We keep losing orders from press shops and polishing lines that run their own robots and pay for every repair themselves. They want a floor-mounted six-axis robot arm that handles 30 kg at the flange and reaches 1920 mm from the swivel axis to the wrist centre. Repeatability should be ±0.05 mm. Speed should be at least 150°/s on the three main axes, 250°/s on the wrist's bend and 400°/s on its two rolling axes. The base has to swing at least ±140°, so one arm can serve two machines. Protection is IP54, because it will see dust and spray.

It bolts to the stands they already have, four M16 on a 300 mm square, and takes tools to ISO 9409-1 on the 50 mm circle. Their lifting gear and stands suit 220 kg. The arm runs from 230 V drives in a separate cabinet and is rated at 5.2 kW. Grippers need two 6 mm air lines and ten signal wires up at the wrist. When a cable breaks, their own fitter must be able to change it with the robot still standing. If one of the big axes runs past its end, that should cost them a small part and an hour, not a new arm.

We'll build about 400 a year. I'd like the arm without its cabinet to cost us no more than 9,000 euros, parts and labour. We're an ordinary machine builder: sheet metal and welding, turning, milling, cylindrical grinding and gear hobbing in house, though we can't grind gear teeth. Outside we have foundries for iron and light alloys, a forge, plastic and rubber moulders, an electronics assembler, and the usual dealers for drives and bearings. Tell me early if any of these targets fight each other.

**Design reasoning**

**What 30 kg at full stretch asks of the shoulder**

With the arm level, the load hangs 1.92 m from the shoulder axis: 30 × 9.81 × 1.92 = 565 N m. I estimate the links at 47 kg (lower arm), 28 kg (elbow), 17 kg (forearm) and 7 kg (wrist). They add about 730 N m, so the shoulder holds 1300 N m at rest.

A balancer would take part of that, but it is one more wearing part for the customer. A 1.8 kW motor should do it alone: 11.5 N m × 156 × 0.8 = 1435 N m.

A parallel link could move the elbow's motor and reducer down to the shoulder. They weigh 17 kg, so the gain is 17 × 9.81 × 0.76 = 127 N m, about 10%. The rod would give part of that back and add joints that wear, so the drive stays at the elbow.

**One arm on one side**

The lower arm runs on the far side only, and the shoulder and elbow motors lie on their axes and point to the near side. A fork would need a second bearing at each joint and would stand in front of the motors. Here a fitter props the arm, since the brake sits in the motor, and draws either motor without taking the joint apart.

The lengths are 150 mm from swivel to shoulder, 761 mm to the elbow and 1000 mm to the wrist, with the forearm 135 mm above the elbow axis.

**Iron below, aluminium above**

A kilogram at the wrist costs the shoulder 17 N m, so the housings from the elbow outward are cast in A356. Base, turret and lower arm are ductile iron. They take the hardest blows at the end stops, and iron is more than twice as stiff.

At 400 a year, sand castings with machined seats suit the hollow shapes. Die-casting tools would be spread over too few pieces, and welded boxes would need more fitting and straightening. The aluminium is sized as cast, without heat treatment. The M6 screws at the forearm's joints therefore have captive 12 mm washers: 12 kN on 79 mm² is 152 MPa.

**Six drives**

- **J1** moves only inertia, roughly 265 kg m² at full stretch with the motor's own rotor. A 1.3 kW motor stands 126 mm behind the axis, so the middle stays free for cables. Gears of 29 and 97 teeth and a hollow 36.75:1 cycloidal reducer give 123:1, 800 N m rated and 2200 N m at peak. Full speed takes 3.25 rad/s ÷ (2200/265) = 0.39 s.
- **J3** needs about 510 N m with the forearm level. A 1.0 kW motor and 121:1 give 600 N m.
- **J4** has a 400 W motor beside the axis, gears of 23 and 70 teeth and a hollow 27:1 reducer. It gives 81 N m, enough for the wrist's own weight (3 N m) and 30 kg held 0.25 m off the axis (74 N m).
- **J5** gives 82 N m at 100:1. Its motor is 125 mm long and would stick out sideways if it lay on the axis, so it lies 190 mm behind, across the forearm, and drives by toothed belt.
- **J6** sits inside the wrist body and drives an oil-filled 80:1 strain wave unit directly. At 450°/s it turns at 6000 rpm, and the unit allows 7500.

J4 to J6 share one motor type, so the customer stocks one spare.

**Teeth that we can't grind**

J1's gears run at about 12 m/s. Hardening them after cutting would distort them, and we have no tooth grinder. I take 42CrMo4 already at 30 HRC and finish-hob it on ground seats. Each mesh has 0.08 mm of play. At J1 that is 0.08/97/36.75 × 1920 = 0.043 mm at the wrist, or ±0.02.

**The forearm outgrows its reducer**

At rest the load, wrist and forearm put about 277 + 57 + 66 = 400 N m of tilt on the J4 joint. In hard starts I estimate 1180 N m, and the hollow reducer's own bearings allow only 686.

So the forearm runs in a crossed-roller ring, 76 × 146 × 16, on a steel flange in front of the reducer. The ring allows 1260 N m in running. Two stiff bearings in a row would fight, so the reducer drives through a steel disc with a 1.5 mm web. The web passes torque and yields to tilt.

**Overruns that cost a small part**

Stops that never give would pass the blow on to castings and bearings.

At J1 a 24 × 30 mm post of S355 hangs under the turret and meets a block on the base at about 163°. Peak torque puts 2200/0.143 = 15.4 kN on it, 41 mm below its root. That is 15,400 × 41 / 2880 = 219 MPa, and S355 yields at 345. A real overrun bends it at about 43 kN. Two screws release it.

At J2 and J3 the lower arm crushes aluminium cups, Ø30 × 32, 3° past the working range. The shoulder's cup folds at an estimated 65 kN over 18 mm, which takes up 1170 J. The moving arm brings 1110 J and its weight up to 1300 × 0.018/0.139 = 168 J more, so this cup is too short. The elbow's has nothing to spare, 560 J against 470 + 91, and must be longer too. One M6 holds each cup.

**Cables that twist and can be changed**

Sixteen lines start in the base. The bundle runs up through J1, loops over J2 and J3 on the far side, and passes through J4. Clips and sealed entries hold it on both sides of each of these joints, and bushes between let it slide and turn.

At J1 160° spreads over 590 mm, or 271°/m, and up to 327°/m for the shorter leads of the turret's motors. Every line must be robot cable rated for ±360°/m. The common ±180°/m kind would be cheaper and would fail here.

At the wrist the motor and signal lines part at five keyed couplings behind a hatch. The entries are split, so a line comes out with the robot standing. The air lines and a ten-pole socket end on top of the wrist housing.

**Building and servicing it**

The swivel reducer is bolted under the turret, then both go on the base. Shoulder drive and lower arm follow. The elbow is built on a bench with both its drives and the forearm's ring, then hung on the arm. Forearm, wrist and harness come last.

J1 to J4 have grease filling and draining plugs. Two backup cells for the encoders sit behind a hatch in the base, each with its own fuse and diode, so one can be changed while the other holds the turn counts. Notches at each axis take one gauge key for zeroing.

**Check against the brief**

- **30 kg:** not shown yet. J4 and J5 limit the load's centre to about 0.1 m in front of the flange. There J2 holds 1300 + 29 = 1330 of 1435 N m at rest in the worst pose, which is too close for estimated weights: the links have to be weighed and the sum redone. Hard cycles are to be tested, because the forearm's ring then runs close to its limit, and its 1180 N m must be worked out again for that load centre.
- **Reach 1920 mm:** met, as 150 + 761 + √(1000² + 135²) = 1920 mm. A lower arm of an even 760 mm would miss it by 1 mm.
- **±0.05 mm:** to be tested. J1's gears alone use ±0.02.
- **Speed:** met by gearing and motor speeds, with 186, 170 and 200°/s on the main axes, 330 on the bend, and 452 and 450 on the rolls. Lifting 30 kg at full stretch and 170°/s takes 1300 × 2.97 / 0.8 = 4.8 kW from the 1.8 kW shoulder motor. It can do that only briefly, and how long is to be tested.
- **Swing:** met, ±160°.
- **220 kg:** missed. The links add up to about 234 kg, the price of iron in the lower half. At least 14 kg must come out of the iron castings, or the arm overloads the customers' lifting gear. Where has to be worked out, and the finished arm has to be weighed, as 234 kg is an estimate. The saving fights the cheap overruns, as iron takes the blows at the stops.
- **5.2 kW at 230 V:** the motors suit 230 V, and their ratings add up to 5.3 kW. But J1 works only while it speeds up, which is half of a swing at most, and at half its top speed on average. At its rated torque that is 800 × 1.63 / 2 / 0.8 = 0.8 kW instead of 1.3, which brings the sum to 4.8. The losses of motors and drives come on top and have to be worked out, so 5.2 kW isn't proven. Real draw is to be tested.
- **IP54:** to be tested. Covers lie on sealant and hatches on gaskets, but several joints rely on the seals of the bought units.
- **Floor and tool patterns:** met, four Ø18 holes on 300 mm and the 50 mm ISO circle.
- **Air and signals at the wrist:** met, two lines and ten poles.
- **Cable change on the standing robot:** met by layout, though the J6 motor's own leads come out only with the wrist's far-side support taken off. The time is to be tested.
- **Cheap overruns:** missed in the worst case. The parts that give at J1 to J3 are small and held by one or two screws, with their crush forces to be tested and the change to be timed against the hour. But a crash can put up to an estimated 3750 N m on the forearm's ring, above its static 2470, so the ring must be checked afterwards and may need changing too. The shoulder's cup also tilts J1's bearings with up to 65 × 139 = 9000 N m, where they allow 3920. J1's post and the shoulder's cups must both give at a lower force and over a longer way, so that the ring stays under 2470 N m and J1's bearings under 3920. The room must come from J1's swing beyond ±140° and from J2's range; forces and lengths have to be worked out. J4 to J6 have only the controller's limits.
- **9,000 euros:** not costed. Parts and labour have to be added up before release. Sand castings used as cast, hobbed teeth without grinding, one small motor type and no balancer serve it.

The lighter castings, the softer stops of J1 and J2 and the longer cups of J3 aren't in the model that follows yet, and they hold up its release.

design.py (build123d, millimetres) builds the pieces and their assembly, and ends with product, the parts list, where each made piece names the folder of its shop programs. Its other words: bodies: what moves as one, the first standing still; joins: how the copies of a body hold; joints: a tree, each at 0 in the pose drawn; couples: gears, screws, belts and cables; cables: drawn only; order: each copy with the way it comes from, and how far; show: about six seconds of the product at work; stands: false if it is held, hung or bolted down; mounted: what a wall, door or bench holds; yearly: how many are made in a year; spec: the ratings, loads, sizes and flows of such a product; drives: what moves each axis; tools: tool points with their payload; unit: two parts of one bought reducer or screw; tolerances: datums, sizes and fits that matter, by piece. Part 1 of 5:

FILE: design.py
"""Six-axis industrial robot arm: 30 kg payload, 1920 mm reach."""
import math
from functools import cache
from typing import NamedTuple

from build123d import *


# ---- Axes. The arm points along -x; the lower arm runs on the +y side.
SHOULDER_Z, SHOULDER_OFFSET = 435, 150
ARM_LENGTH, ELBOW_OFFSET, FOREARM_LENGTH, FLANGE_OFFSET = 761, 135, 1000, 150
LEAN = 19
J2_RANGE, J3_RANGE, OVERRUN = (-80, 150), (-100, 80), 3  # forward and down count positive; the buffers meet the arm so far beyond
X, Y, Z = Vector(1, 0, 0), Vector(0, 1, 0), Vector(0, 0, 1)
SHOULDER = Vector(-SHOULDER_OFFSET, 0, SHOULDER_Z)
ELBOW = SHOULDER + Vector(0, 0, ARM_LENGTH).rotate(Axis.Y, LEAN)
WRIST = ELBOW + Vector(-FOREARM_LENGTH, 0, ELBOW_OFFSET)

# ---- Shop sizes
STOCK, DRAFT, BLEND = 3, 1.5, 4  # on castings: machining stock, degrees of draft, radius of inside corners
PLAY, PRESS = 0.04, 0.02  # off the diameter of each pilot; interference of a bearing's fast ring, and play of its other ring
FLOAT = 0.5  # room for that ring to slide along its axis, and for a dowel along its slot, which takes up the tolerances
LEAD_IN, EDGE = 0.8, 0.5  # chamfers of milled seats, and of turned pieces
BREAK = 0.3  # off the castings' cut edges that a hand meets; the mill's programs take it, and the solids leave it out
PITCH = {2: 0.4, 3: 0.5, 4: 0.7, 5: 0.8, 6: 1, 8: 1.25, 10: 1.5, 12: 1.75}
CLEAR = {2: 2.4, 3: 3.4, 4: 4.5, 5: 5.5, 6: 6.6, 8: 9, 10: 11, 12: 13.5}
HEAD = {2: 3.8, 3: 5.5, 4: 7, 5: 8.5, 6: 10, 8: 13, 10: 16, 12: 18}
DRILL_POINT = 140
NOTCH_W = 4  # each axis has two notches that take one gauge key at its zero

# ---- Base
FOOT, FOOT_T, FOOT_RELIEF, FOOT_PAD, FOOT_CORNER, ANCHOR_PITCH = 365, 23, 5, 82, 20, 300
CONE_FOOT_R, CONE_TOP_R, BASE_TOP, BASE_WALL = 172, 117, 142, 10
BASE_DECK = 120  # under the heads of the carrier's screws
BOX_X, BOX_W, BOX_TOP, NECK_TOP, BOX_RAMP = 293, 196, 192, 137, (180, 228)
WINDOW_W, WINDOW_H, WINDOW_Z = 148, 144, 98
HATCH, HATCH_WINDOW, HATCH_CENTRE = (100, 126), (74, 100), (239, 99, 77)  # the battery hatch on the far side
GLAND_X, GLAND_Z, GLAND_WALL, GLAND_BORE = 178, 78, 15, 58  # the wall that shuts the box off from the open cone
STOP_R, STOP_DOG_T, STOP_POST_W, STOP_DOG_Z = 143, 30, 24, (144, 239)  # the square post in front of the swivel ring
STOP_HEAD, STOP_ROOT_R = (78, 29), 6.5  # its head, which is bolted under the shoulder's bracket
STOP_SPIGOT, STOP_DOG_BOLTS, STOP_BOLT_GRIP = (26, 10), [(-26, 0), (26, 0)], 15
STOP_POCKET, STOP_BLOCK_HIGH = (30, 58, 8), 35  # the block that it meets at 163 degrees stands in this pocket
DRAIN_Z, DRAIN_Y = 131, 111  # the plug under the J1 reducer

# ---- Turret
DRUM_R, DRUM_BOTTOM, DRUM_TOP = 132, 210, 284
PAD_W, PAD_BOTTOM, PAD_TOP = 132, 235, 300
CUP_R, CUP_WALL, CUP_RIM, CUP_LIP = 130, 11, -7, -75
BRACKET_FAR, BRACKET_BOTTOM = 47, 236
EYE, EYE_R, EYE_Y = (-52, 562), 24, (42, 60)
CASE_Y = 92  # where the cases of the J2 and J3 reducers bear
J2_MOTOR_Y, J3_MOTOR_Y = 16, 35
CUP_RIB_R, CUP_RIB_T, FILLER, FILLER_Z = 85, 8, (-48, -85), 290
J1_BEARING_Z, J1_SEAL_Z = 275, 286.5

# ---- Lower arm: z from the J2 axis
HUB_R, ELBOW_HUB_R, FLANK_R = 120, 92, 2100
ARM_FACE, ARM_BACK, ARM_PARTING, ARM_WALL = 124, 165, 148, 7
ARM_BELLY = (400, 84)  # z and y where the inner face stands out most
ARM_STEPS = (124, 96)  # radii that clear the reducers
ARM_WINDOWS = [(226, 90), (378, 72), (530, 68)]  # z, width
ARM_WINDOW_H = 70
ARM_COLLARS = [(0, 90, 136, 186, 25, 72), (ARM_LENGTH, -90, 98, 152, 26, 70)]  # centre z, way, radii, half angle, top y
J2_BOLT_Y, J3_BOLT_Y, HUB_PLUG_X = 157, 150, -28
ARM_CLIPS_Z, ARM_EARTH_AT, ARM_PAD_Y = (270, 530), (32, 365), 169  # pads on the back
HORN_RELIEFS, RELIEF_IN, RELIEF_TURN = (23, 18), 5, 10  # the round reliefs at the horns' roots: radii, so far inside the hub's rim, so many degrees past the horn
ARM_RIB, ARM_RIB_HIGH, ARM_RIB_SLOPE = [(106, 0), (80, 175), (42, 175), (42, 0)], 8, 40  # x and z of two flat ribs on the back, which bridge the shoulder's reliefs

# ---- Elbow and forearm: x from the J3 axis
ELBOW_R, ELBOW_WALL, ELBOW_RIM = 93, 9, -34
ELBOW_TAPER = 2  # the cup's wall thickens inward toward its floor, through which it is fed
BARREL_R, BARREL_WALL, HOOD_END, HOOD_EDGE, J4_RING_R = 66, 7, 72, 29, 76
HOOD_ROOT_R = 15  # the hood's floor runs level from the cup's crown, and with this radius into the wall of the J4 drive
J4_CASE_X, J4_RING_X, J4_MOTOR_X, J4_MOTOR_DIP = -170, -151, -80, 18
J4_GEAR_X, J4_BEARING_X, J4_SEAL_X = -122, -103, -94.5
GUSSET_FAR, GUSSET_NOSE = 45, (-154, 62)
ROOT_X, ROOT_T, ROOT_R, ROOT_TUBE_R, ROOT_BORE_R = -219, 16, 73, 43, 37
RIB_END, RIB_T = -345, 10
TUBE_R, SEAM_X, SEAM_R = 52, -526, 55
SEAM_PILOT, SEAM_T, SEAM_GLAND = 46, 24, 32  # the walls on both sides of the seam, and the cable gland's thread
ROLLER_RING, ROLLER_RING_X, ROLLER_GAP = (76, 146, 16), -202, 2  # the forearm's bearing: bore, outside, width; its rear face, and the gap behind it
DISC_D, DISC_PLAY, DISC_RIM_T, DISC_WEB, DISC_HUB = 140, 0.16, 4, (114, 1.5), 70
DISC_X = ROLLER_RING_X - ROLLER_RING[2] - DISC_RIM_T

# ---- Wrist: x from the J5 axis
CHEEK_R, FORK_W, FORK_END, NEAR_FACE, FAR_FACE = 65, 116, 108, -98, 70
HOUSING_END, FAR_END, NECK_R = 260, 216, 60
WRIST_SEAM = FOREARM_LENGTH + SEAM_X
COVER_WALL, PANEL_HALF = 4, 28
COVER_SCREW_Z, COVER_SCREW_X, NOSE_SCREW_X = 57, (65, 197), -59.5
CHEEK_THREAD, CHEEK_RUNOUT = 8.1, 2  # the far cheek's threads are drilled only so many pitches deeper, and so stay blind
BODY_R, BODY_W, BODY_FRONT, BODY_NOSE_R, BODY_BACK = 57, 110, -88, 68, 63
J5_CASE_Y, J5_OUT_Y, BODY_BOLT_Y, J5_BEARING_Y = -69, -50, -41, 45
BELT_SPAN = 190  # belt 560-5M
FITTINGS_X, FITTINGS_Y = 198, (-58, -18, 22)
FLANGE_D, FLANGE_T = 88, 12
J6_PLATE_T, J6_PLATE_PILOT, J6_NECK = 8, 90, 9  # the reducer's case reaches back to the plate by its neck
J6_SUNK, J6_SPIGOT = 4, 76  # the motor's face lies so far inside the body
NECK_HATCH, NECK_WINDOW, NECK_HATCH_AT = (128, 82), (104, 58), (396, 60)  # on the far side, over the gland and the couplings

# ---- Harness and stops
J2_EYE, J3_EYE, J3_EYE_TURN = (80, 343), (100, 168), 20  # x and z where turret and elbow clamp the bundle; the turn of the elbow's bracket
HARNESS_SCREW, EYE_HIGH = 46, 85  # from there to the bracket's screws, and from their face to the clip
GUIDE_HOLE, GUIDE_SLOT, GUIDE_Y, GUIDE_TILT, GUIDE_TURN = 40, 24, 66, 35, 30  # an eye stands so high over each hub; it leans off the joint's axis, toward the middle of the loop's swing
GUIDE_LEG, GUIDE_W, GUIDE_BOLTS = 29, 32, [(4, -9), (4, 9)]
BUFFER_D, BUFFER_T, BUFFER_FLOOR, BUFFER_Y, LUG_SIDES, LUG_TOP = 30, 32, 3, 118, (-18, 23), 134
# Each line's diameter, and its radius and angle in the bundle: through J1, up the lower arm, and along the forearm
BUNDLE = {"J1 power": (8, (9.8, 64)), "J1 encoder": (5, (11.3, 100)), "J6 power": (6, (5.9, 110), (8.3, 91), (6.3, 0)), "J4 encoder": (5, (11.3, 125), (8.8, 142)),
          "J2 encoder": (5, (11.3, 151)), "J6 encoder": (5, (6.5, 162), (4, 127), (6.3, 60)), "earth": (3, (13, 168), (9.8, 118)), "user": (6, (10.8, 187), (8.3, 180), (6.3, 120)),
          "J5 encoder": (5, (1.8, 192), (3.2, 38), (0, 0)), "J2 power": (10, (8.8, 234)), "J4 power": (6, (10.8, 281), (8.3, 265)), "air 1": (6, (4.8, 300), (2.5, 244), (6.3, 240)),
          "J5 power": (6, (10.8, 314), (8.3, 222), (6.3, 180)), "J3 power": (8, (9.8, 353), (7.3, 319)), "J3 encoder": (5, (11.3, 29), (8.8, 53)),
          "air 2": (6, (3.8, 29), (8.3, 12), (6.3, 300))}
BASE_WRAP, ARM_WRAP, FOREARM_WRAP, WRAP_GRIP = 30, 25, 21, 0.4  # the sleeves round it, and how much smaller their clamps are
GLAND_CIRCLE, GLAND_SPREAD = 45, 1.25  # the lines pass the base's entry on one circle, and the wrist's gland so much further apart
WRIST_CLIP_X, COIL_R, COIL_PITCH, LOOP_BEND, TRUNK_BEND = 92, 22, 13, 33, 80
COUPLING_D, COUPLING_L, COUPLING_CIRCLE, COUPLINGS_AT = 13, 44, 24.5, (362, -10, 8)  # in the wrist's neck
HOLDER_D, HOLDER_L, HOLDER_GRIP = 40.5, 16, 0.5  # the rubber insert that holds them; the clip squeezes it, and it each coupling, by so much
LEAD_SCREW_Z, LEAD_LUG_Y = 25, (31, 39.5)  # two lugs in the wrist body reach over the J6 motor


def polar(r, degrees):
    return r * math.cos(math.radians(degrees)), r * math.sin(math.radians(degrees))


def ring(count, circle, start=0):
    return [polar(circle / 2, start + k * 360 / count) for k in range(count)]


def clusters(circle, angles):
    """Three groups of bolts, between the crankshafts of a cycloidal reducer."""
    return [polar(circle / 2, 120 * k + a) for k in range(3) for a in angles]


def grid(w, h, u=0, v=0):
    return [(u + a * w / 2, v + b * h / 2) for a, b in ((1, 1), (-1, 1), (-1, -1), (1, -1))]


def facing(way, x=0, y=0, z=0):
    """A plane that looks along way. Its first axis is x, or y if it looks along x."""
    normal = [(way[1] == a) * (1 if way[0] == "+" else -1) for a in "XYZ"]
    return Plane((x, y, z), x_dir=(0, 1, 0) if way[1] == "X" else (1, 0, 0), z_dir=normal)


def flipped(plane):
    return Plane(plane.origin, x_dir=plane.x_dir, z_dir=-plane.z_dir)


def up(z):
    return Pos(0, 0, z)


class Motor(NamedTuple):
    frame: int
    length: int
    cap: int
    flange: int
    pilot: int
    circle: int
    screw: int
    shaft: int
    shaft_length: int
    key: int
    end_screw: int
    pilot_t: int
    socket: int


class Cycloidal(NamedTuple):
    """z = 0 is the face on which the case bears; the carrier points to +z."""
    d: int
    t: int
    pilot: int
    pilot_t: int
    body: int
    body_t: int
    screw: int
    bolts: list
    out: int
    out_z: int
    out_screw: int
    out_bolts: list
    dowel: int
    dowel_at: tuple
    head_z: int


class Clip(NamedTuple):
    """A P-clip: its bore and width, its screw, and how far that stands from the loop's middle."""
    bore: float
    wide: int
    screw: int
    reach: int


class Stops(NamedTuple):
    """Two buffers at radius r. The arm's horn spans the half angle horn; swing is how the arm points at the two ends, forward from upright."""
    r: int
    horn: int
    swing: tuple

    @property
    def tips(self):
        return self.swing[1] + OVERRUN + self.horn, self.swing[0] - OVERRUN - self.horn + 360


J2_STOPS, J3_STOPS = Stops(139, 42, J2_RANGE), Stops(112, 40, (180 - J3_RANGE[1], 180 - J3_RANGE[0]))
HARNESS_CLIP, TURRET_CLIP, COUPLING_CLIP = Clip(ARM_WRAP - WRAP_GRIP, 15, 6, 25), Clip(17.6, 15, 6, 22), Clip(HOLDER_D - HOLDER_GRIP, 12, 5, 28)
WRIST_CLIP, LEAD_CLIPS, CLIP_BAND, CLIP_TAB = Clip(11, 12, 4, 14), [Clip(5.6, 9, 4, 14), Clip(4.6, 9, 4, 13)], 2, 1.6


BIG_MOTOR = Motor(130, 200, 45, 12, 110, 145, 8, 22, 57, 6, 6, 6, 125)
SHOULDER_MOTOR, ELBOW_MOTOR = BIG_MOTOR._replace(length=192, socket=117), BIG_MOTOR._replace(length=188, cap=38)
SMALL_MOTOR = Motor(60, 125, 0, 8, 50, 70, 5, 14, 30, 5, 5, 3, 64)
SHAFT_COLLAR = 5
# O-rings are squeezed by a fifth, and fill three quarters of their grooves. Cord: width and depth of the groove
CORD, SMALL_CORD, GROOVES = 2.5, 1.5, {2.5: (3.3, 2), 1.5: (2, 1.2)}
GROOVE, SMALL_GROOVE = GROOVES[CORD], GROOVES[SMALL_CORD]

# Cycloidal reducers. J1 and J4 have the pilots and bolt circles of the 120C and the 10C. Those of J2 (160N) and J3 (60N), and all dowels and grooves, are to be held against the supplier's drawings
J1_RV = Cycloidal(250, 54, 199, 8, 199, 8, 10, ring(14, 233, 90), 190, 68, 12, clusters(142, (-20, 0, 20)), 10, (-71, 0), 54)
J2_RV = Cycloidal(238, 28, 192, 18, 180, 56, 10, ring(24, 217, 7.5), 166, 48, 12, clusters(130, (-38, -19, 0, 19, 38)), 10, (-65, 0), 17)
J3_RV = Cycloidal(183, 28, 146, 18, 136, 33, 8, ring(16, 165, 11.25), 120, 36, 10, clusters(90, (-37.5, -12.5, 12.5, 37.5)), 8, (-45, 0), 19)
J4_RV = Cycloidal(147, 17, 110, 14, 104, 22, 6, ring(8, 134, 22.5), 96, 21, 8, ring(6, 58), 6, (0, -29), 17)
# Old grease leaves J1 and J4 through the carrier, at a crankshaft: the way's diameter and place
DRAINS = {"J1": (6, polar(71, -60)), "J4": (4, (0, 37))}
J1_SPIGOT, J1_HOLLOW = 100, 63
# Strain wave units of size 25
WAVE_D, WAVE_T, WAVE_OUT, WAVE_PILOT = 110, 24, 85, 90
WAVE_BOLTS, J5_BOLTS, J6_BOLTS = ring(12, 102, 15), ring(12, 77, 15), ring(16, 77, 11.25)
WAVE_DOWEL, WAVE_DOWEL_AT = 4, polar(77 / 2, 180)
DOWEL_SLOT = 12.5  # depth of the slots that take the dowels of J1 to J3
# Bearings and lip seals: bore, outside, width
J1_BEARING, J4_BEARING, J5_BEARING = (80, 100, 10), (40, 52, 7), (70, 90, 10)
J1_SEAL, J4_SEAL = (60, 75, 8), (30, 42, 7)
# Spur stages: module, pinion, gear; and the belt's pulleys
J1_MODULE, J1_PINION, J1_GEAR = 2, 29, 97
J4_MODULE, J4_PINION, J4_GEAR = 1.5, 23, 70
BACKLASH = 0.04  # off each gear's teeth; J1's mesh leaves the wrist 0.02 to each side
BELT_PITCH, MOTOR_PULLEY, WRIST_PULLEY = 5, 32, 40
J1_MOTOR_X = J1_MODULE * (J1_PINION + J1_GEAR) / 2
J4_MOTOR_Y, J4_MOTOR_DZ = polar(J4_MODULE * (J4_PINION + J4_GEAR) / 2, 180 + J4_MOTOR_DIP)
J4_MOTOR_Z = ELBOW_OFFSET + J4_MOTOR_DZ

ROOT_BOLTS, ROOT_DOWEL, ROLLER_BOLTS = ring(8, 130, 22.5), (65, 0), ring(12, 88, 15)
SEAM_BOLTS, SEAM_DOWEL = ring(12, 58, 15), (44, 0)
TRUNNION_BOLTS, TRUNNION_PILOT = ring(6, 100, 30), 92
J6_PLATE_BOLTS = [polar(62, 45 + 90 * k + side * 7) for k in range(4) for side in (-1, 1)]
PLATE_BOLTS = [*grid(166, 162), *grid(56, 162), *grid(166, 54)]
STOP_BOLTS = [(0, -16), (0, 16)]
HATCH_BOLTS, GLAND_BOLTS, EARTH_AT = [(u, v) for u in (-44, 0, 44) for v in (-57, 0, 57) if u or v], ring(4, 74, 45), (52, -28)
NECK_BOLTS = [(u, v) for u in (-58, 0, 58) for v in (-35, 0, 35) if u or v]
UNION_THREAD = 14
J5_PLATE_BOLTS, TENSION_BOLTS, TENSION_X = grid(56, 82), [(0, -11), (0, 11)], 130


def motor_bolts(motor):
    return ring(4, motor.circle, 45)


def harness_bolts():
    return [(-HARNESS_SCREW, -10), (-HARNESS_SCREW, 10)]


def cover_bolts(end):
    sides = [min(x, end - 46) for x in COVER_SCREW_X]
    return [(NOSE_SCREW_X, 0), *((x, COVER_SCREW_Z) for x in sides), (end - 9, 0), *((x, -COVER_SCREW_Z) for x in sides[::-1])]


# ======================================================================== sketches and features

def outline(points, plane=Plane.XY):
    """A face through corners (u, v), or (u, v, radius) where they are rounded."""
    corners = []
    for k, p in enumerate(points):
        here, before, after = (Vector(q[0], q[1]) for q in (p, points[k - 1], points[(k + 1) % len(points)]))
        if len(p) < 3 or not p[2]:
            corners.append([here])
            continue
        a, b = (before - here).normalized(), (after - here).normalized()
        half = math.radians(a.get_angle(b)) / 2
        reach = p[2] / math.tan(half)
        corners.append([here + a * reach, here + (a + b).normalized() * (p[2] / math.sin(half) - p[2]), here + b * reach])
    edges = []
    for corner, following in zip(corners, corners[1:] + corners[:1]):
        if len(corner) == 3:
            edges.append(Edge.make_three_point_arc(*corner))
        if (following[0] - corner[-1]).length > 1e-6:
            edges.append(Edge.make_line(corner[-1], following[0]))
    face = Face(Wire(edges))
    return plane * (face if face.normal_at().Z > 0 else -face)


def disc(r, plane, u=0, v=0):
    return plane * Pos(u, v) * Face(Wire.make_circle(r))


def oblong(w, h, r, plane, u=0, v=0):
    return outline([(*p, r) for p in grid(w, h, u, v)], plane)


def lathe(points, plane=Plane.XY, mode=Mode.ADD):
    """Revolves corners (radius, height) about the plane's normal."""
    section = outline(points, Plane(plane.origin, x_dir=plane.x_dir, z_dir=-plane.y_dir))
    return revolve(section, Axis(plane.origin, plane.z_dir), mode=mode)


def within(builder, low, high, test=lambda edge: True):
    """The edges of the piece that is being built that lie wholly in a box."""
    boxes = ((edge, edge.bounding_box()) for edge in builder.edges())
    return [edge for edge, box in boxes if all(a <= u and v <= b for a, u, v, b in zip(low, box.min, box.max, high)) and test(edge)]


def drafted(face, amount, edge=0, draft=DRAFT):
    """The face drawn out along its normal (back, if amount is negative) with draft, its far edge rounded."""
    face = face if amount > 0 else -face
    with BuildPart() as lump:
        extrude(face, abs(amount), taper=draft)
        if edge:
            fillet(lump.faces().sort_by(Axis(face.center(), face.normal_at()))[-1].edges(), edge)
    return lump.part


class Holes(NamedTuple):
    """Drilled, tapped, reamed or bored holes. sink is a counterbore or spot face (diameter, depth), or widens a hole of the diameter bored; depths count from face.
    A tapped hole is drilled runout pitches deeper than the tap goes; one that is bored is not drilled."""
    name: str
    face: Plane
    spots: list
    d: float
    depth: float
    kind: str = "drill"
    sink: tuple = ()
    fine: float = 0
    bored: float = 0
    runout: float = 2.5

    @property
    def pitch(self):
        return self.fine or PITCH[self.d]

    @property
    def drill(self):
        """Diameter and full depth of the drilled hole."""
        if self.kind == "tap":
            return round(self.d - self.pitch + 0.001, 1), self.depth + round(self.runout * self.pitch, 1)
        return (self.d - 0.2, self.depth + 0.55) if self.kind == "ream" else (self.d, self.depth)

    def solids(self):
        d, depth = self.drill
        steps = [self.sink] * bool(self.sink) + [(self.d, self.depth)] * (d < self.d) + [(d, depth)]
        corners, top = [(0, 0)], 0
        for size, bottom in steps:
            corners += [(size / 2, -top), (size / 2, -bottom)]
            top = bottom
        with BuildPart() as hole:
            lathe([*corners, (0, -depth - d / 2 / math.tan(math.radians(DRILL_POINT / 2)))] if self.d else corners[:3] + [(0, -self.sink[1])])
        return [self.face * Pos(*spot) * hole.part for spot in self.spots]


class Seat(NamedTuple):
    """A round pocket or bore in a hole cast to the diameter cored. A fit has a lead-in; depth 0 only faces off the stock above."""
    name: str
    face: Plane
    d: float
    depth: float = 0
    cored: float = 0
    fit: bool = False
    above: float = 0

    def solids(self):
        r = self.d / 2
        mouth = [(r + LEAD_IN, 0), (r, -LEAD_IN)] if self.fit else [(r, self.above)]
        with BuildPart() as seat:
            lathe([(0, self.above), *mouth, (r, -self.depth), (0, -self.depth)], self.face)
        return [seat.part]


class Spigot(NamedTuple):
    """A pilot of diameter d, left standing so high on a face that is cut out to the diameter out."""
    name: str
    face: Plane
    d: float
    high: float
    out: float

    def solids(self):
        r = self.d / 2
        with BuildPart() as waste:
            lathe([(r, 0), (self.out / 2, 0), (self.out / 2, self.high), (r - LEAD_IN, self.high), (r, self.high - LEAD_IN)], self.face)
        return [waste.part]


class Flat(NamedTuple):
    """A flat, w by h, from which the stock above is milled; walled if metal stands beside it, so that an end mill must keep within it."""
    name: str
    face: Plane
    w: float
    h: float
    above: float = STOCK + 1
    walled: bool = False

    def solids(self):
        return [Solid.extrude(oblong(self.w, self.h, 10 * self.walled, self.face), self.face.z_dir * self.above)]


class Slot(NamedTuple):
    """What an end mill of diameter d takes on its way from start to end along the face's first axis."""
    name: str
    face: Plane
    d: float
    start: float
    end: float
    depth: float

    def solids(self):
        return [Solid.extrude(oblong(abs(self.end - self.start) + self.d, self.d, self.d / 2, self.face, (self.start + self.end) / 2), self.face.z_dir * -self.depth)]


class PinSlot(NamedTuple):
    """For a dowel that clocks a piloted joint. It fits the pin's sides and points at the pilot, along the face's first axis, so that their distance may be off by FLOAT."""
    name: str
    face: Plane
    spot: tuple
    pin: float
    depth: float

    @property
    def wide(self):
        return self.pin + PLAY

    def solids(self):
        return [Solid.extrude(oblong(self.wide + 2 * FLOAT, self.wide, self.wide / 2, self.face, *self.spot), self.face.z_dir * -self.depth)]


class BackFace(NamedTuple):
    """Seats for screw heads that look away from the spindle: a disc cutter of diameter d goes to each spot, or round the circle orbit."""
    name: str
    face: Plane
    d: float
    width: float
    spots: list = ((0, 0),)
    orbit: float = 0

    def solids(self):
        return [Solid.extrude(disc((self.d + self.orbit) / 2, self.face, *spot), self.face.z_dir * -self.width) for spot in self.spots]


def machine(cuts):
    """Takes the milled features out of the piece that is being built, then the holes."""
    for holes in (False, True):
        if tools := [solid for cut in cuts if isinstance(cut, Holes) == holes for solid in cut.solids()]:
            add(tools, mode=Mode.SUBTRACT, clean=False)


def tapped(name, face, spots, d, depth, **more):
    return Holes(name, face, spots, d, depth, "tap", **more)


def reamed(name, face, spots, d, depth):
    return Holes(name, face, spots, d, depth, "ream")


def grease_port(face, depth, spot=(0, 0)):
    """face lies 3 above the plug's spot face."""
    return tapped("grease port", face, [spot], 8, depth, sink=(14, 3), fine=1)


def zero_notch(face, way, start, end, depth=3):
    """It runs out of the face's rim along way."""
    return Slot("zero notch", Plane(face.origin + face.z_dir * 2, way, face.z_dir), NOTCH_W, start, end, depth + 2)


def stop_lug(centre, stops, first, last, inner=0, top=LUG_TOP, outer=LUG_SIDES[1]):
    """A curved lug beside a cup, from the parting up, between two angles forward from upright."""
    with BuildSketch(Plane.XZ) as sketch:
        with BuildLine():
            arcs = [CenterArc((centre.X, centre.Z), r, 90 + first, last - first) for r in (inner or stops.r + LUG_SIDES[0], stops.r + outer)]
            Line(arcs[0] @ 0, arcs[1] @ 0)
            Line(arcs[0] @ 1, arcs[1] @ 1)
        make_face()
        fillet(sketch.vertices(), BLEND + 1)
    face = sketch.sketch.face()
    return drafted(face, math.copysign(top, face.normal_at().Y), draft=1)


def lug_ends(stops):
    """The angles at which a lug is cast, with stock for the buffers' seats."""
    room = math.degrees(math.asin((BUFFER_T - STOCK - 2) / (stops.r + LUG_SIDES[1])))
    return stops.tips[0] + room, stops.tips[1] - room


def lug_top(centre, stops, angle):
    return centre + Z.rotate(Axis.Y, -angle) * stops.r + Y * LUG_TOP


def buffer_seats(centre, stops):
    """The lug's two end faces, which look square at the arm's horn."""
    seats = []
    for angle, side in zip(stops.tips, (-1, 1)):
        outward, way = Z.rotate(Axis.Y, -angle), Z.rotate(Axis.Y, -angle - side * 90)
        seats.append(Plane(lug_top(centre, stops, angle) + Y * (BUFFER_Y - LUG_TOP) - way * BUFFER_T, outward, way))
    return seats


def buffer_cuts(seats):
    cutter, top = 20, LUG_TOP - BUFFER_Y + 0.5
    return [cut for seat in seats for cut in (
        Slot("buffer seat", Plane(seat.origin + seat.z_dir * cutter / 2 + Y * top, seat.x_dir, Y), cutter, LUG_SIDES[1] + 5, LUG_SIDES[0] - 10, top + BUFFER_D / 2 + 2),
        tapped("buffer", seat, [(0, 0)], 6, 10.5))]


def motor_seat(name, face, depth):
    """The seat of the O-ring that lies round a large motor's pilot, and the pilot's bore."""
    cored = BIG_MOTOR.pilot - 2 * STOCK
    return [Seat(f"{name} O-ring", face, BIG_MOTOR.pilot + 2 * GROOVE[0], GROOVE[1], cored), Seat(f"{name} pilot", face.offset(-GROOVE[1]), BIG_MOTOR.pilot, depth - GROOVE[1], cored, True)]


# ======================================================================== base

@cache
def base_outer():
    parting = Plane.XY.offset(FOOT_RELIEF)
    with BuildPart() as box:
        add(drafted(oblong(BOX_X + 2 * STOCK, BOX_W, 0, parting, BOX_X / 2 + STOCK), BOX_TOP, draft=1))
        extrude(outline([(-10, -10), (BOX_X + 20, -10), (BOX_X + 20, BOX_TOP), (BOX_RAMP[1], BOX_TOP, 8), (BOX_RAMP[0], NECK_TOP, 8), (-10, NECK_TOP)], Plane.XZ), BOX_W, both=True, mode=Mode.INTERSECT)
        fillet([e for e in box.edges() if e.bounding_box().min.Z > NECK_TOP - 1 and e.bounding_box().size.Y < 5], 4)
    with BuildPart() as base:
        add(drafted(oblong(FOOT, FOOT, FOOT_CORNER, parting), FOOT_T - FOOT_RELIEF, 2))
        for x, y in grid(FOOT - FOOT_PAD, FOOT - FOOT_PAD):
            add(drafted(oblong(FOOT_PAD, FOOT_PAD, FOOT_CORNER, parting, x, y), -FOOT_RELIEF - STOCK))
        lathe([(0, FOOT_T - 5), (CONE_FOOT_R + 7, FOOT_T - 5), (CONE_FOOT_R + 7, FOOT_T - 0.5), (CONE_FOOT_R, FOOT_T + 0.5, 7),
               (CONE_TOP_R - 1, BASE_TOP + STOCK), (0, BASE_TOP + STOCK)])
        add(box.part)
        fillet(base.edges().filter_by(GeomType.HYPERBOLA), BLEND)
        add(drafted(oblong(76, 96, 8, Plane.XY.offset(NECK_TOP - 5), STOP_R - 10), BASE_TOP + STOCK - NECK_TOP + 5, draft=5))  # pad of the stop block
        add(drafted(oblong(HATCH[0] + 2, 15, 0, parting, HATCH_CENTRE[0], HATCH_CENTRE[1] - 2), HATCH[1] + 11, draft=1))  # pad of the hatch
    return base.part


@cache
def base_rooms():
    """The hollow of cone and box."""
    with BuildPart() as room:
        lathe([(0, -20), (CONE_FOOT_R - BASE_WALL - 2, -20), (CONE_FOOT_R - BASE_WALL, FOOT_RELIEF), (CONE_FOOT_R - BASE_WALL - 1, FOOT_T, 10),
               (CONE_TOP_R, BASE_DECK - 2, 10), (J1_SPIGOT / 2 - STOCK, BASE_DECK - 2, 4), (J1_SPIGOT / 2 - STOCK, BASE_TOP + STOCK), (J1_SPIGOT / 2 - 5, BASE_TOP + 25), (0, BASE_TOP + 25)])
        inside = outline([(100, 15), (BOX_X - 14, 15, 6), (BOX_X - 14, BOX_TOP - 9, 6), (BOX_RAMP[1] + 4, BOX_TOP - 9, 6), (BOX_RAMP[0] + 4, NECK_TOP - 9, 10),
                          (STOP_R + 30, NECK_TOP - 9, 10), (STOP_R + 10, BASE_DECK - 4, 10), (100, BASE_DECK - 4)], Plane.XZ)
        extrude(inside, BOX_W / 2 - 12, both=True)
        extrude(oblong(WINDOW_W, WINDOW_H, 10, facing("+X", BOX_X - 20, 0, WINDOW_Z)), 35)
        extrude(oblong(*HATCH_WINDOW, 8, HATCH_SEAT.offset(-20)), 35)
        extrude(oblong(BOX_W, 2 * BOX_TOP, 0, GLAND_SEAT.offset(STOCK)), -GLAND_WALL - STOCK, mode=Mode.SUBTRACT)
        extrude(disc(GLAND_BORE / 2, GLAND_SEAT), GLAND_WALL + 5, both=True)
    return room.part


BASE_SEAT, BASE_REAR, STOP_SEAT = facing("+Z", z=BASE_TOP), facing("+X", BOX_X, 0, WINDOW_Z), facing("+Z", STOP_R, 0, BASE_TOP - STOP_POCKET[2])
GLAND_SEAT, HATCH_SEAT = facing("+X", GLAND_X, 0, GLAND_Z), facing("+Y", *HATCH_CENTRE)
J1_DRAIN = Vector(DRAINS["J1"][1][0], -DRAINS["J1"][1][1])  # the reducer hangs upside down
BASE_PORT, BASE_PORT_SINK = facing("+Y", J1_DRAIN.X, DRAIN_Y + 12, DRAIN_Z), 12
BASE_CUTS = [
    *(Flat("foot pad", facing("-Z", x, y), FOOT_PAD + 4, FOOT_PAD + 4) for x, y in grid(FOOT - FOOT_PAD, FOOT - FOOT_PAD)),
    Holes("M16 anchor bolts", facing("-Z"), grid(ANCHOR_PITCH, ANCHOR_PITCH), 18, FOOT_T + 1),
    reamed("floor dowels", facing("-Z"), [(-ANCHOR_PITCH / 2 + 32, s * (ANCHOR_PITCH / 2 + 16)) for s in (-1, 1)], 10, FOOT_T + 1),
    Holes("carrier screws", facing("-Z", z=BASE_DECK - 4), J1_RV.out_bolts, CLEAR[12], 32, sink=(20, 4)),
    Seat("carrier face", BASE_SEAT, 2 * CONE_TOP_R + 6, cored=J1_SPIGOT - 8, above=STOCK),
    Flat("stop pad", facing("+Z", STOP_R - 6, 0, BASE_TOP), 78, 108, walled=True),
    Flat("stop pocket", STOP_SEAT, *STOP_POCKET, True),
    zero_notch(BASE_SEAT, Y, CONE_TOP_R - 7, CONE_TOP_R + 5),
    Seat("carrier pilot", BASE_SEAT, J1_SPIGOT, 26, J1_SPIGOT - 2 * STOCK, True),
    Holes("anchor seats", facing("+Z", z=FOOT_T + 1), grid(ANCHOR_PITCH, ANCHOR_PITCH), 0, 3, sink=(32, 3)),
    PinSlot("carrier dowel", BASE_SEAT, J1_RV.dowel_at, J1_RV.dowel, DOWEL_SLOT),
    tapped("stop block", STOP_SEAT, STOP_BOLTS, 12, 22),
    Holes("drain", BASE_SEAT, [(J1_DRAIN.X, J1_DRAIN.Y)], DRAINS["J1"][0], BASE_TOP - DRAIN_Z + 2),
    Holes("drain way", BASE_PORT, [(0, 0)], DRAINS["J1"][0], BASE_PORT.origin.Y - J1_DRAIN.Y + 2),
    grease_port(BASE_PORT, BASE_PORT_SINK + 11)._replace(sink=(14, BASE_PORT_SINK)),
    Flat("connector face", BASE_REAR, BOX_W + 4, BOX_TOP + 2, 2 * STOCK + 1),
    tapped("connector plate", BASE_REAR, PLATE_BOLTS, 5, 9.5),
    Flat("gland face", GLAND_SEAT, 124, 92, walled=True),
    tapped("gland", GLAND_SEAT, GLAND_BOLTS, 4, 7.5),
    tapped("earth", GLAND_SEAT, [EARTH_AT], 5, 8.5),
    Flat("hatch face", Plane(HATCH_SEAT.origin + (3, 0, -3), X, Y), HATCH[0] + 14, HATCH[1] + 22, 2 * STOCK, True),
    tapped("hatch", HATCH_SEAT, HATCH_BOLTS, 4, 7.5),
]


@cache
def make_base():
    with BuildPart() as base:
        add(base_outer())
        add(base_rooms(), mode=Mode.SUBTRACT)
        machine(BASE_CUTS)
    return base.part


# ======================================================================== turret

J2_AXIS = facing("+Y", *SHOULDER)
J2_BUFFER_SEATS = buffer_seats(SHOULDER, J2_STOPS)
CLAMP_WALL = (-35, 314, 62, 68, -52, -66)  # middle x and z, width, height, from y, to y
DOG_BACKING = (-163, 273)  # x and z: the step in the bracket's pocket that takes the stop dog's screws
CLIP_PAD_X = SHOULDER.X + CUP_R + 4  # behind the cup, over the J1 axis


def eye_outline(y):
    x, z = EYE
    return outline([(SHOULDER.X - 10, SHOULDER_Z + CUP_R - 8), (x + EYE_R * 0.7, z + EYE_R + 3, EYE_R), (x + EYE_R + 6, z - 10, EYE_R),
                    (SHOULDER.X + CUP_R - 22, SHOULDER_Z + 40)], Plane.XZ.offset(-y))


def bracket_outline():
    return outline([(SHOULDER.X - 113, SHOULDER_Z - 78), (SHOULDER.X - 57, BRACKET_BOTTOM, 5), (SHOULDER.X + 66, BRACKET_BOTTOM),
                    (SHOULDER.X + 66, SHOULDER_Z), (SHOULDER.X - 113, SHOULDER_Z)], Plane.XZ)


@cache
def turret_outer():
    pad_end = J1_MOTOR_X + PAD_W / 2
    pad = outline([(-66, DRUM_TOP - 6), (90, DRUM_TOP - 6), (90, PAD_BOTTOM), (pad_end + 1, PAD_BOTTOM, 4), (pad_end + 1, PAD_TOP + STOCK + 2, 4),
                   (pad_end - PAD_W, PAD_TOP + STOCK + 2), (pad_end - PAD_W - 8, PAD_TOP - 1), (-66, PAD_TOP - 1)], Plane.XZ)
    with BuildPart() as shoulder:
        add(drafted(disc(CUP_R, J2_AXIS), CASE_Y + STOCK, draft=1))
        add(drafted(disc(CUP_R, J2_AXIS), CUP_LIP, draft=1))
        add(drafted(bracket_outline(), -CUP_LIP, draft=1))
        add(drafted(bracket_outline(), -BRACKET_FAR, 3))
        rim = [(CUP_RIM, SHOULDER_Z + 150), (CUP_RIM, SHOULDER_Z - 10, 60), (CUP_LIP - 7, SHOULDER_Z - 117), (-150, SHOULDER_Z - 117), (-150, SHOULDER_Z + 150)]
        extrude(outline(rim, Plane.YZ), 400, both=True, mode=Mode.SUBTRACT)
    with BuildPart() as turret:
        extrude(disc(DRUM_R, Plane.XY.offset(DRUM_BOTTOM - 10)), DRUM_TOP - DRUM_BOTTOM + 20)
        low, r = DRUM_BOTTOM - STOCK, DRUM_R + 5
        extrude(outline([(-r, low), (0, low - 2.5), (r, low), (r, DRUM_TOP), (0, DRUM_TOP + 2.5), (-r, DRUM_TOP)], Plane.YZ), 2 * r, both=True, mode=Mode.INTERSECT)  # draft from the parting
        fillet([e for e in turret.edges() if e.geom_type != GeomType.LINE and e.center().Z > DRUM_TOP - 1], 6)
        add(shoulder.part)
        fillet(within(turret, (-265, BRACKET_FAR - 1, DRUM_TOP + 15), (-85, BRACKET_FAR + 1, SHOULDER_Z), lambda e: e.geom_type == GeomType.CIRCLE and e.length > 100), BLEND)
        add([drafted(pad, way * PAD_W / 2) for way in (1, -1)])
        lathe([(0, DRUM_TOP), (50, DRUM_TOP), (47, PAD_TOP + STOCK, 3), (0, PAD_TOP + STOCK + 2)])  # boss of the lip seal
        lathe([(0, PAD_BOTTOM - 15), (28, PAD_BOTTOM - 14, 6), (30, PAD_BOTTOM + 5), (0, PAD_BOTTOM + 5)], facing("+Z", J1_MOTOR_X))  # sump under the pinion
        add(drafted(eye_outline(EYE_Y[0]), EYE_Y[0] - EYE_Y[1], 3))
        fillet(turret.edges(Select.NEW).filter_by(GeomType.CIRCLE).filter_by(lambda e: e.length > 100), BLEND)
        x, z, w, h, start, end = CLAMP_WALL
        add(drafted(oblong(w, h, 4, facing("-Y", x, start, z)), start - end + 1))
        add(drafted(oblong(36, 2 * (FILLER_Z - DRUM_TOP + 2), 3, facing("-Y", FILLER[0], start, DRUM_TOP)), start - FILLER[1] + 14, 2))  # pad of the grease filler
        add(stop_lug(SHOULDER, J2_STOPS, *lug_ends(J2_STOPS)))
        add(drafted(oblong(38, 32, 4, facing("+Y", J2_EYE[0], 0, J2_EYE[1] - HARNESS_SCREW - 8)), CASE_Y + STOCK, draft=1))  # lug of the harness plate
        add(drafted(oblong(12, 26, 3, facing("+Y", CLIP_PAD_X - 6, 0, SHOULDER_Z)), TURRET_CLIP.reach + 13, 2))  # pad of the clip
    return turret.part


@cache
def turret_rooms():
    """The gear chamber, the cup with the reducer's room behind it, and the pocket under the shoulder."""
    with BuildPart() as gears:
        r = J1_RV.pilot / 2
        lathe([(0, DRUM_BOTTOM - 30), (r - STOCK, DRUM_BOTTOM - 30), (r - STOCK, DRUM_BOTTOM + 7), (r + 2, DRUM_BOTTOM + 7), (r + 2, DRUM_BOTTOM + 32), (r + 4, DRUM_BOTTOM + 38),
               (r + 4, J1_BEARING_Z, 3), (29, J1_BEARING_Z, 4), (29, PAD_TOP + 20), (0, PAD_TOP + 20)])
        lathe([(0, PAD_BOTTOM - 6), (20, PAD_BOTTOM - 6, 4), (20, PAD_BOTTOM + 11), (38, PAD_BOTTOM + 11, 4), (38, J1_BEARING_Z + 4), (BIG_MOTOR.pilot / 2 - STOCK, PAD_TOP - 12),
               (BIG_MOTOR.pilot / 2 - STOCK, PAD_TOP + 25), (0, PAD_TOP + 25)], facing("+Z", J1_MOTOR_X))
    with BuildPart() as cup:
        floor, back, hole, room = J2_MOTOR_Y - STOCK, CASE_Y - J2_RV.body_t - 2, BIG_MOTOR.pilot / 2 - STOCK, J2_RV.pilot / 2 - STOCK
        lathe([(0, CUP_LIP - 5), (CUP_R - CUP_WALL - 1, CUP_LIP - 5), (CUP_R - CUP_WALL, 0), (CUP_R - CUP_WALL - 1, floor, 6), (hole, floor), (hole, back), (room, back, 3), (room, CASE_Y + STOCK),
               (room - 2, CASE_Y + 25), (0, CASE_Y + 25)], J2_AXIS)
        rib = [(floor + 1, SHOULDER_Z + CUP_RIB_R), (floor + 1, SHOULDER_Z + CUP_R - 2), (CUP_RIM + 1, SHOULDER_Z + CUP_R - 2), (CUP_RIM + 1, SHOULDER_Z + CUP_R - CUP_WALL + 1)]
        extrude(outline(rib, Plane.YZ.offset(SHOULDER.X)), CUP_RIB_T / 2, both=True, mode=Mode.SUBTRACT)
    with BuildPart() as pocket:
        extrude(oblong(BRACKET_FAR - CUP_LIP - 20, 130, 6, facing("-X", SHOULDER.X + 5, (BRACKET_FAR + CUP_LIP) / 2, BRACKET_BOTTOM + 79)), 135)
        extrude(disc(CUP_R + 0.3, J2_AXIS), 100, both=True, mode=Mode.SUBTRACT)
        extrude(disc(DRUM_R + 0.5, Plane.XY), DRUM_TOP + 30, mode=Mode.SUBTRACT)
        extrude(oblong(80, 80, BLEND, Plane.XZ, DOG_BACKING[0] + 40, DOG_BACKING[1] - 40), 100, both=True, mode=Mode.SUBTRACT)
    return [gears.part, cup.part, pocket.part]


J1_SEAT, J1_MOTOR_SEAT = facing("-Z", z=DRUM_BOTTOM), facing("+Z", J1_MOTOR_X, 0, PAD_TOP)
J2_SEAT, J2_MOTOR_SEAT = J2_AXIS.offset(CASE_Y), flipped(J2_AXIS.offset(J2_MOTOR_Y))
J2_EYE_SEAT = Plane((J2_EYE[0], CASE_Y, J2_EYE[1]), x_dir=Z, z_dir=Y)
TURRET_PORTS = [facing("+Z", *FILLER, FILLER_Z + 2), facing("-Y", SHOULDER.X + 22, J2_MOTOR_Y - 3, SHOULDER_Z + 74)]
STOP_DOG_SEAT = Plane((-STOP_R, 0, STOP_DOG_Z[1]), x_dir=Y, z_dir=-Z)
TURRET_CLIP_SEAT = Plane(Vector(CLIP_PAD_X, 0, SHOULDER_Z) + Y.rotate(Axis.Z, DRAFT) * TURRET_CLIP.reach, Y.rotate(Axis.Z, DRAFT), X.rotate(Axis.Z, DRAFT))
TURRET_CUTS = [
    Seat("J1 case face", J1_SEAT, 2 * DRUM_R + 10, cored=J1_RV.pilot - 8, above=STOCK + 3),
    Flat("stop dog's face", facing("-Z", -STOP_R - 7, 5, STOP_DOG_Z[1]), STOP_DOG_T + 19, STOP_HEAD[0] + 24, STOP_HEAD[1], True),
    Seat("stop dog's pilot", STOP_DOG_SEAT, STOP_SPIGOT[0], STOP_SPIGOT[1] + 0.5, fit=True),
    tapped("stop dog", STOP_DOG_SEAT, STOP_DOG_BOLTS, 12, 23),
    zero_notch(J1_SEAT, Y, DRUM_R - 4, DRUM_R + 3),
    Seat("J1 case pilot", J1_SEAT, J1_RV.pilot, 9, J1_RV.pilot - 2 * STOCK, True),
    Seat("gear bearing", facing("-Z", z=J1_BEARING_Z), J1_BEARING[1] + PRESS, J1_BEARING[2] + FLOAT, 58, True),
    Seat("relief", facing("-Z", z=J1_SEAL_Z - 1), J1_BEARING[1] - 8, 1, 58),
    Seat("lip seal", facing("-Z", z=J1_SEAL_Z), J1_SEAL[1], J1_SEAL[2], 58, True),
    Seat("tube passage", facing("-Z", z=J1_SEAL_Z + J1_SEAL[2]), J1_SEAL[0] + 4, 15, 58),
    tapped("J1 case", J1_SEAT, J1_RV.bolts, 10, 20),
    tapped("clip", TURRET_CLIP_SEAT.offset(1), [(0, 0)], TURRET_CLIP.screw, 13),
    Flat("J1 motor face", J1_MOTOR_SEAT, PAD_W + 12, PAD_W + 10, STOCK + 3, True),
    *motor_seat("J1 motor", J1_MOTOR_SEAT, 8),
    tapped("J1 motor", J1_MOTOR_SEAT, motor_bolts(BIG_MOTOR), 8, 15),
    grease_port(TURRET_PORTS[0], 20),
    Seat("J2 case face", J2_SEAT, J2_RV.d + 4, cored=J2_RV.pilot - 8, above=STOCK),
    *buffer_cuts(J2_BUFFER_SEATS),
    zero_notch(J2_SEAT.offset(STOCK), -Z, CUP_R - 7, CUP_R + 2, STOCK + 2),
    Flat("harness lug", facing("+Y", J2_EYE[0], CASE_Y, J2_EYE[1] - HARNESS_SCREW + 3), 58, 24, walled=True),
    Seat("J2 case pilot", J2_SEAT, J2_RV.pilot, 19, J2_RV.pilot - 2 * STOCK, True),
    tapped("J2 case", J2_SEAT, J2_RV.bolts, 10, 21),
    tapped("harness plate", J2_EYE_SEAT, harness_bolts(), 5, 11),
    Seat("J2 motor face", J2_MOTOR_SEAT, 164, cored=BIG_MOTOR.pilot - 8, above=STOCK),
    *motor_seat("J2 motor", J2_MOTOR_SEAT, 19),
    tapped("J2 motor", J2_MOTOR_SEAT, motor_bolts(BIG_MOTOR), 8, 10),
    grease_port(TURRET_PORTS[1], 24)._replace(sink=(14, 3.5)),
    Holes("lifting eye", facing("-Y", EYE[0], EYE_Y[0], EYE[1]), [(0, 0)], 22, 20),
    tapped("dress pack", facing("-Y", CLAMP_WALL[0], CLAMP_WALL[5] - 1, CLAMP_WALL[1] + 10), grid(30, 26), 5, 10),
]


@cache
def make_turret():
    with BuildPart() as turret:
        add(turret_outer())
        add(turret_rooms(), mode=Mode.SUBTRACT)
        machine(TURRET_CUTS)
    return turret.part


# ======================================================================== lower arm

def arm_outline(inset, y):
    """Two hubs, and a hollow arc on each flank that is tangent to both."""
    a, b = FLANK_R + HUB_R, FLANK_R + ELBOW_HUB_R
    z = (a * a - b * b + ARM_LENGTH ** 2) / (2 * ARM_LENGTH)
    centre, top = Vector(math.sqrt(a * a - z * z), z), Vector(0, ARM_LENGTH)
    low, high = centre * ((HUB_R - inset) / a), top + (centre - top) * ((ELBOW_HUB_R - inset) / b)
    waist = centre - Vector(FLANK_R + inset, 0)
    left = [Vector(-p.X, p.Y) for p in (low, waist, high)]
    with BuildSketch(Plane.XZ.offset(-y)) as sketch:
        with BuildLine():
            ThreePointArc(left[0], (0, inset - HUB_R), low)
            ThreePointArc(low, waist, high)
            ThreePointArc(high, (0, ARM_LENGTH + ELBOW_HUB_R - inset), left[2])
            ThreePointArc(*left[::-1])
        make_face()
    return sketch.sketch.face()


def arm_side(inset):
    """The arm seen from the front: its inner face bellies out toward the motors."""
    z, y = ARM_BELLY
    slope, radius = 0.165, FLANK_R - inset
    apex, level = y + inset - radius * (math.hypot(1, slope) - 1), ARM_FACE - 6 + inset
    run = (level - apex) / slope
    return outline([(level, -150), (ARM_BACK + 10, -150), (ARM_BACK + 10, ARM_LENGTH + 150), (level, ARM_LENGTH + 150), (level, z + run, 100), (apex, z, radius), (level, z - run, 100)], Plane.YZ)

def collar_outline(centre, way, inner, outer, half, inset, y):
    """A curved slot about a hub."""
    with BuildSketch(Plane.XZ.offset(-y)) as sketch:
        with BuildLine():
            spans = [(r, half - math.degrees(inset / r)) for r in (inner + inset, outer - inset)]
            arcs = [CenterArc((0, centre), r, way - a, 2 * a) for r, a in spans]
            Line(arcs[0] @ 0, arcs[1] @ 0)
            Line(arcs[0] @ 1, arcs[1] @ 1)
        make_face()
        fillet(sketch.vertices(), 20 - inset)
    return sketch.sketch.face()


ARM_HUBS = [(0, J2_RV, ARM_STEPS[0], J2_BOLT_Y), (ARM_LENGTH, J3_RV, ARM_STEPS[1], J3_BOLT_Y)]
ARM_HORNS = [(0, 1, HUB_R, J2_STOPS), (ARM_LENGTH, -1, ELBOW_HUB_R, J3_STOPS)]  # centre z, way, the hub's radius
ARM_CLIP_SEATS, ARM_EARTH_SEAT = [facing("+Y", HARNESS_CLIP.reach, ARM_PAD_Y, z) for z in ARM_CLIPS_Z], facing("+Y", ARM_EARTH_AT[0], ARM_PAD_Y, ARM_EARTH_AT[1])
ARM_PADS = [*((seat.shift_origin(seat.origin - X * HARNESS_CLIP.reach / 2), 50, 24) for seat in ARM_CLIP_SEATS), (ARM_EARTH_SEAT, 24, 24)]  # middle, width, height
GUIDE_SEATS = [Plane((0, bolt_y, z), x_dir=(Z * -way).rotate(Axis.Y, -way * GUIDE_TURN), z_dir=Y) for (z, _, _, bolt_y), (_, way, _, _) in zip(ARM_HUBS, ARM_HORNS)]


def horn_room(z, way, hub, stops, relief, side):
    """The room before a horn, for lug and buffer. It runs into the hub in a round relief, which keeps the horn's root from cracking."""
    deep = 50
    (x, reach), (u, v) = polar(2 * hub, 90 - stops.horn), polar(hub - RELIEF_IN, 90 - stops.horn - RELIEF_TURN)
    with BuildSketch(facing("-Y", 0, LUG_TOP + 4 - deep, z)) as room:
        add(outline([(0, 0), (side * x, 0), (side * x, way * reach)]))
        Circle(hub + 1, mode=Mode.SUBTRACT)
        with Locations((side * u, way * v)):
            Circle(relief)
        fillet(room.vertices(), BLEND + 1)
        offset(amount=deep * math.tan(math.radians(DRAFT)))
    return drafted(room.sketch.face(), -deep, BLEND - 1)


@cache
def arm_outer():
    with BuildPart() as arm:
        add(drafted(arm_outline(0, ARM_PARTING), ARM_PARTING - 60))
        extrude(arm_side(0), 150, both=True, mode=Mode.INTERSECT)
        fillet([e for e in arm.edges() if e.bounding_box().max.Y < ARM_FACE and e.bounding_box().size.Z > 1], 9)
        add(drafted(arm_outline(0, ARM_PARTING), ARM_PARTING - ARM_BACK, 9))
        for centre, way, inner, outer, half, top in ARM_COLLARS:
            add(loft([collar_outline(centre, way, inner, outer, half, inset, y) for inset, y in ((0, ARM_FACE - 8), (4, top))], ruled=True, mode=Mode.PRIVATE))
            fillet(arm.edges(Select.NEW), BLEND)
        for side in (-1, 1):
            add(drafted(outline([(side * x, -z, 16) for x, z in ARM_RIB], facing("+Y", y=ARM_BACK - 1)), ARM_RIB_HIGH + 1, BLEND, 90 - ARM_RIB_SLOPE))
        for z, unit, step, bolt_y in ARM_HUBS:
            hub = facing("+Y", z=z)
            boss, pocket, floor = unit.out / 2 + 10, unit.out / 2 - STOCK, CASE_Y + unit.out_z - STOCK
            lathe([(0, 50), (step + 2, 50), (step, ARM_FACE + 2, 3), (boss + 2, ARM_FACE + 2), (boss, ARM_FACE - STOCK), (pocket + 1, ARM_FACE - STOCK), (pocket, floor), (0, floor)], hub, Mode.SUBTRACT)
            lathe([(0, bolt_y + STOCK), (unit.out / 2 + 1, bolt_y + STOCK, 3), (unit.out / 2 + 6, ARM_BACK + ARM_RIB_HIGH + 2), (0, ARM_BACK + ARM_RIB_HIGH + 2)], hub, Mode.SUBTRACT)
        for horn, relief in zip(ARM_HORNS, HORN_RELIEFS):  # each horn has two flat radial faces, which meet the buffers
            add([horn_room(*horn, relief, side) for side in (-1, 1)], mode=Mode.SUBTRACT)
        for seat, w, h in ARM_PADS:
            add(drafted(oblong(w, h, 8, seat.offset(ARM_BACK - 2 - ARM_PAD_Y)), ARM_PAD_Y + STOCK - ARM_BACK + 2, draft=10))
    return arm.part


@cache
def arm_rooms():
    with BuildPart() as room:
        extrude(arm_outline(ARM_WALL + 1, ARM_BACK - ARM_WALL), 100)
        extrude(arm_side(ARM_WALL), 150, both=True, mode=Mode.INTERSECT)
        fillet([e for e in room.edges() if e.bounding_box().size.Z > 1], 5)
        for z, _, step, _ in ARM_HUBS:
            extrude(disc(step + ARM_WALL + 2, facing("+Y", z=z)), 200, mode=Mode.SUBTRACT)
        for z, way, _, stops in ARM_HORNS:  # metal behind the horns
            x, reach = polar(stops.r, 90 - stops.horn)
            for side in (-1, 1):
                extrude(disc(BUFFER_D - 2, facing("+Y", side * x, 0, z + way * reach)), 200, mode=Mode.SUBTRACT)
        for z, width in ARM_WINDOWS:
            add(drafted(oblong(width + 1, ARM_WINDOW_H + 1, 20, facing("-Y", 0, ARM_FACE - 10, z)), 55))
        for centre, way, inner, outer, half, top in ARM_COLLARS:
            add(loft([collar_outline(centre, way, inner, outer, half, inset, y) for inset, y in ((10, ARM_FACE + 4), (12, top - 15))], ruled=True, mode=Mode.PRIVATE))
    return room.part


ARM_CUTS = [
    *(cut for z, unit, _, bolt_y in ARM_HUBS for cut in (
        Seat("hub face", facing("-Y", 0, ARM_FACE, z), unit.out + 26, cored=unit.out - 10, above=STOCK),
        Seat("carrier face", facing("-Y", 0, CASE_Y + unit.out_z, z), unit.out - 8, above=STOCK),
        Seat("carrier pilot", facing("-Y", 0, ARM_FACE, z), unit.out, CASE_Y + unit.out_z - ARM_FACE, unit.out - 2 * STOCK, True),
        Holes("carrier screws", facing("-Y", 0, CASE_Y + unit.out_z, z), unit.out_bolts, CLEAR[unit.out_screw], 26),
        PinSlot("carrier dowel", facing("-Y", 0, CASE_Y + unit.out_z, z), unit.dowel_at, unit.dowel, DOWEL_SLOT),
        Seat("screw seat", facing("+Y", 0, bolt_y, z), unit.out - 6, above=STOCK),
        Seat("grease room", facing("-Y", 0, CASE_Y + unit.out_z, z), 2 * abs(HUB_PLUG_X) + 9, 2),
        tapped("grease port", facing("+Y", 0, bolt_y, z), [(HUB_PLUG_X, 0)], 8, 25, fine=1))),
    zero_notch(facing("-Y", 0, ARM_FACE + 2), -Z, HUB_R - 7, HUB_R + 3),
    zero_notch(facing("-Y", 0, ARM_FACE + 2, ARM_LENGTH), X, ELBOW_HUB_R - 7, ELBOW_HUB_R + 3),
    *(tapped("hose guide", seat, GUIDE_BOLTS, 5, 8.5) for seat in GUIDE_SEATS),
    *(Flat("pad", seat, w + 4, h + 4) for seat, w, h in ARM_PADS),
    *(tapped("harness clip", seat, [(0, 0)], HARNESS_CLIP.screw, 13) for seat in ARM_CLIP_SEATS),
    tapped("earth", ARM_EARTH_SEAT, [(0, 0)], 5, 13),
]


@cache
def make_lower_arm():
    with BuildPart() as arm:
        add(arm_outer())
        add(arm_rooms(), mode=Mode.SUBTRACT)
        machine(ARM_CUTS)
    return arm.part


# ======================================================================== elbow housing

J3_AXIS, J4_AXIS = facing("+Y"), facing("+X", z=ELBOW_OFFSET)
J3_BUFFER_SEATS = buffer_seats(Vector(), J3_STOPS)
J3_EYE_SEAT = Plane((J3_EYE[0], CASE_Y, J3_EYE[1]), x_dir=X.rotate(Axis.Y, -J3_EYE_TURN), z_dir=Y)
J3_EYE_PAD = J3_EYE_SEAT.from_local_coords((-HARNESS_SCREW, 0))
J4_SEAT, J4_MOTOR_SEAT = flipped(J4_AXIS.offset(J4_CASE_X)), facing("+X", J4_MOTOR_X, J4_MOTOR_Y, J4_MOTOR_Z)
GEAR_CASE_Y, PINION_ROOM = J4_MOTOR_Y - 33, 54


def gusset_outline():
    x, z = GUSSET_NOSE
    return outline([(x, z + 30), (x, z, 3), (-ELBOW_R + 10, -36), (0, 0), (0, z + 30)], Plane.XZ)


@cache
def elbow_outer():
    with BuildPart() as gear_case:
        add(drafted(outline([(J4_RING_X - 4, J4_MOTOR_Z - 39, 5), (J4_MOTOR_X + STOCK + 2, J4_MOTOR_Z - 39, 4), (J4_MOTOR_X + STOCK + 2, J4_MOTOR_Z + 35, 4),
                             (J4_RING_X - 4, J4_MOTOR_Z + 35, 5)], Plane.XZ), -GEAR_CASE_Y, 3))
        extrude(outline([(J4_RING_X - 5, -66), (J4_RING_X + 15, GEAR_CASE_Y - 2), (J4_RING_X - 5, GEAR_CASE_Y - 2)]), 200, mode=Mode.SUBTRACT)
    with BuildPart() as elbow:
        add(drafted(disc(ELBOW_R, J3_AXIS), CASE_Y + STOCK, draft=1))
        add(drafted(disc(ELBOW_R, J3_AXIS), ELBOW_RIM, 3, 1))
        add([drafted(gusset_outline(), -ELBOW_RIM, draft=1), drafted(gusset_outline(), -GUSSET_FAR, 2)])
        lathe([(0, J4_CASE_X - STOCK - 2), (J4_RING_R, J4_CASE_X - STOCK), (J4_RING_R, J4_RING_X, 1.5), (BARREL_R, J4_RING_X + 1, 3),
               (BARREL_R, HOOD_END, 3), (0, HOOD_END + 2)], J4_AXIS)
        add(gear_case.part)
        fillet(within(elbow, (J4_MOTOR_X, ELBOW_RIM - 1, 75), (HOOD_END, ELBOW_RIM + 5, 85), lambda e: e.length > 100), BLEND)
        first, last = lug_ends(J3_STOPS)
        add([stop_lug(Vector(), J3_STOPS, first, last), stop_lug(Vector(), J3_STOPS, first + 2, last - 2, ELBOW_R - 10, CASE_Y + STOCK, -4)])  # tied to the cup up to its face
        add(drafted(oblong(24, 42, 8, J3_EYE_SEAT.offset(-CASE_Y), -HARNESS_SCREW), CASE_Y + STOCK))
        add(drafted(disc(13, facing("+Y", J4_GEAR_X - 8, 0, ELBOW_OFFSET)), BARREL_R + 6))
    return elbow.part
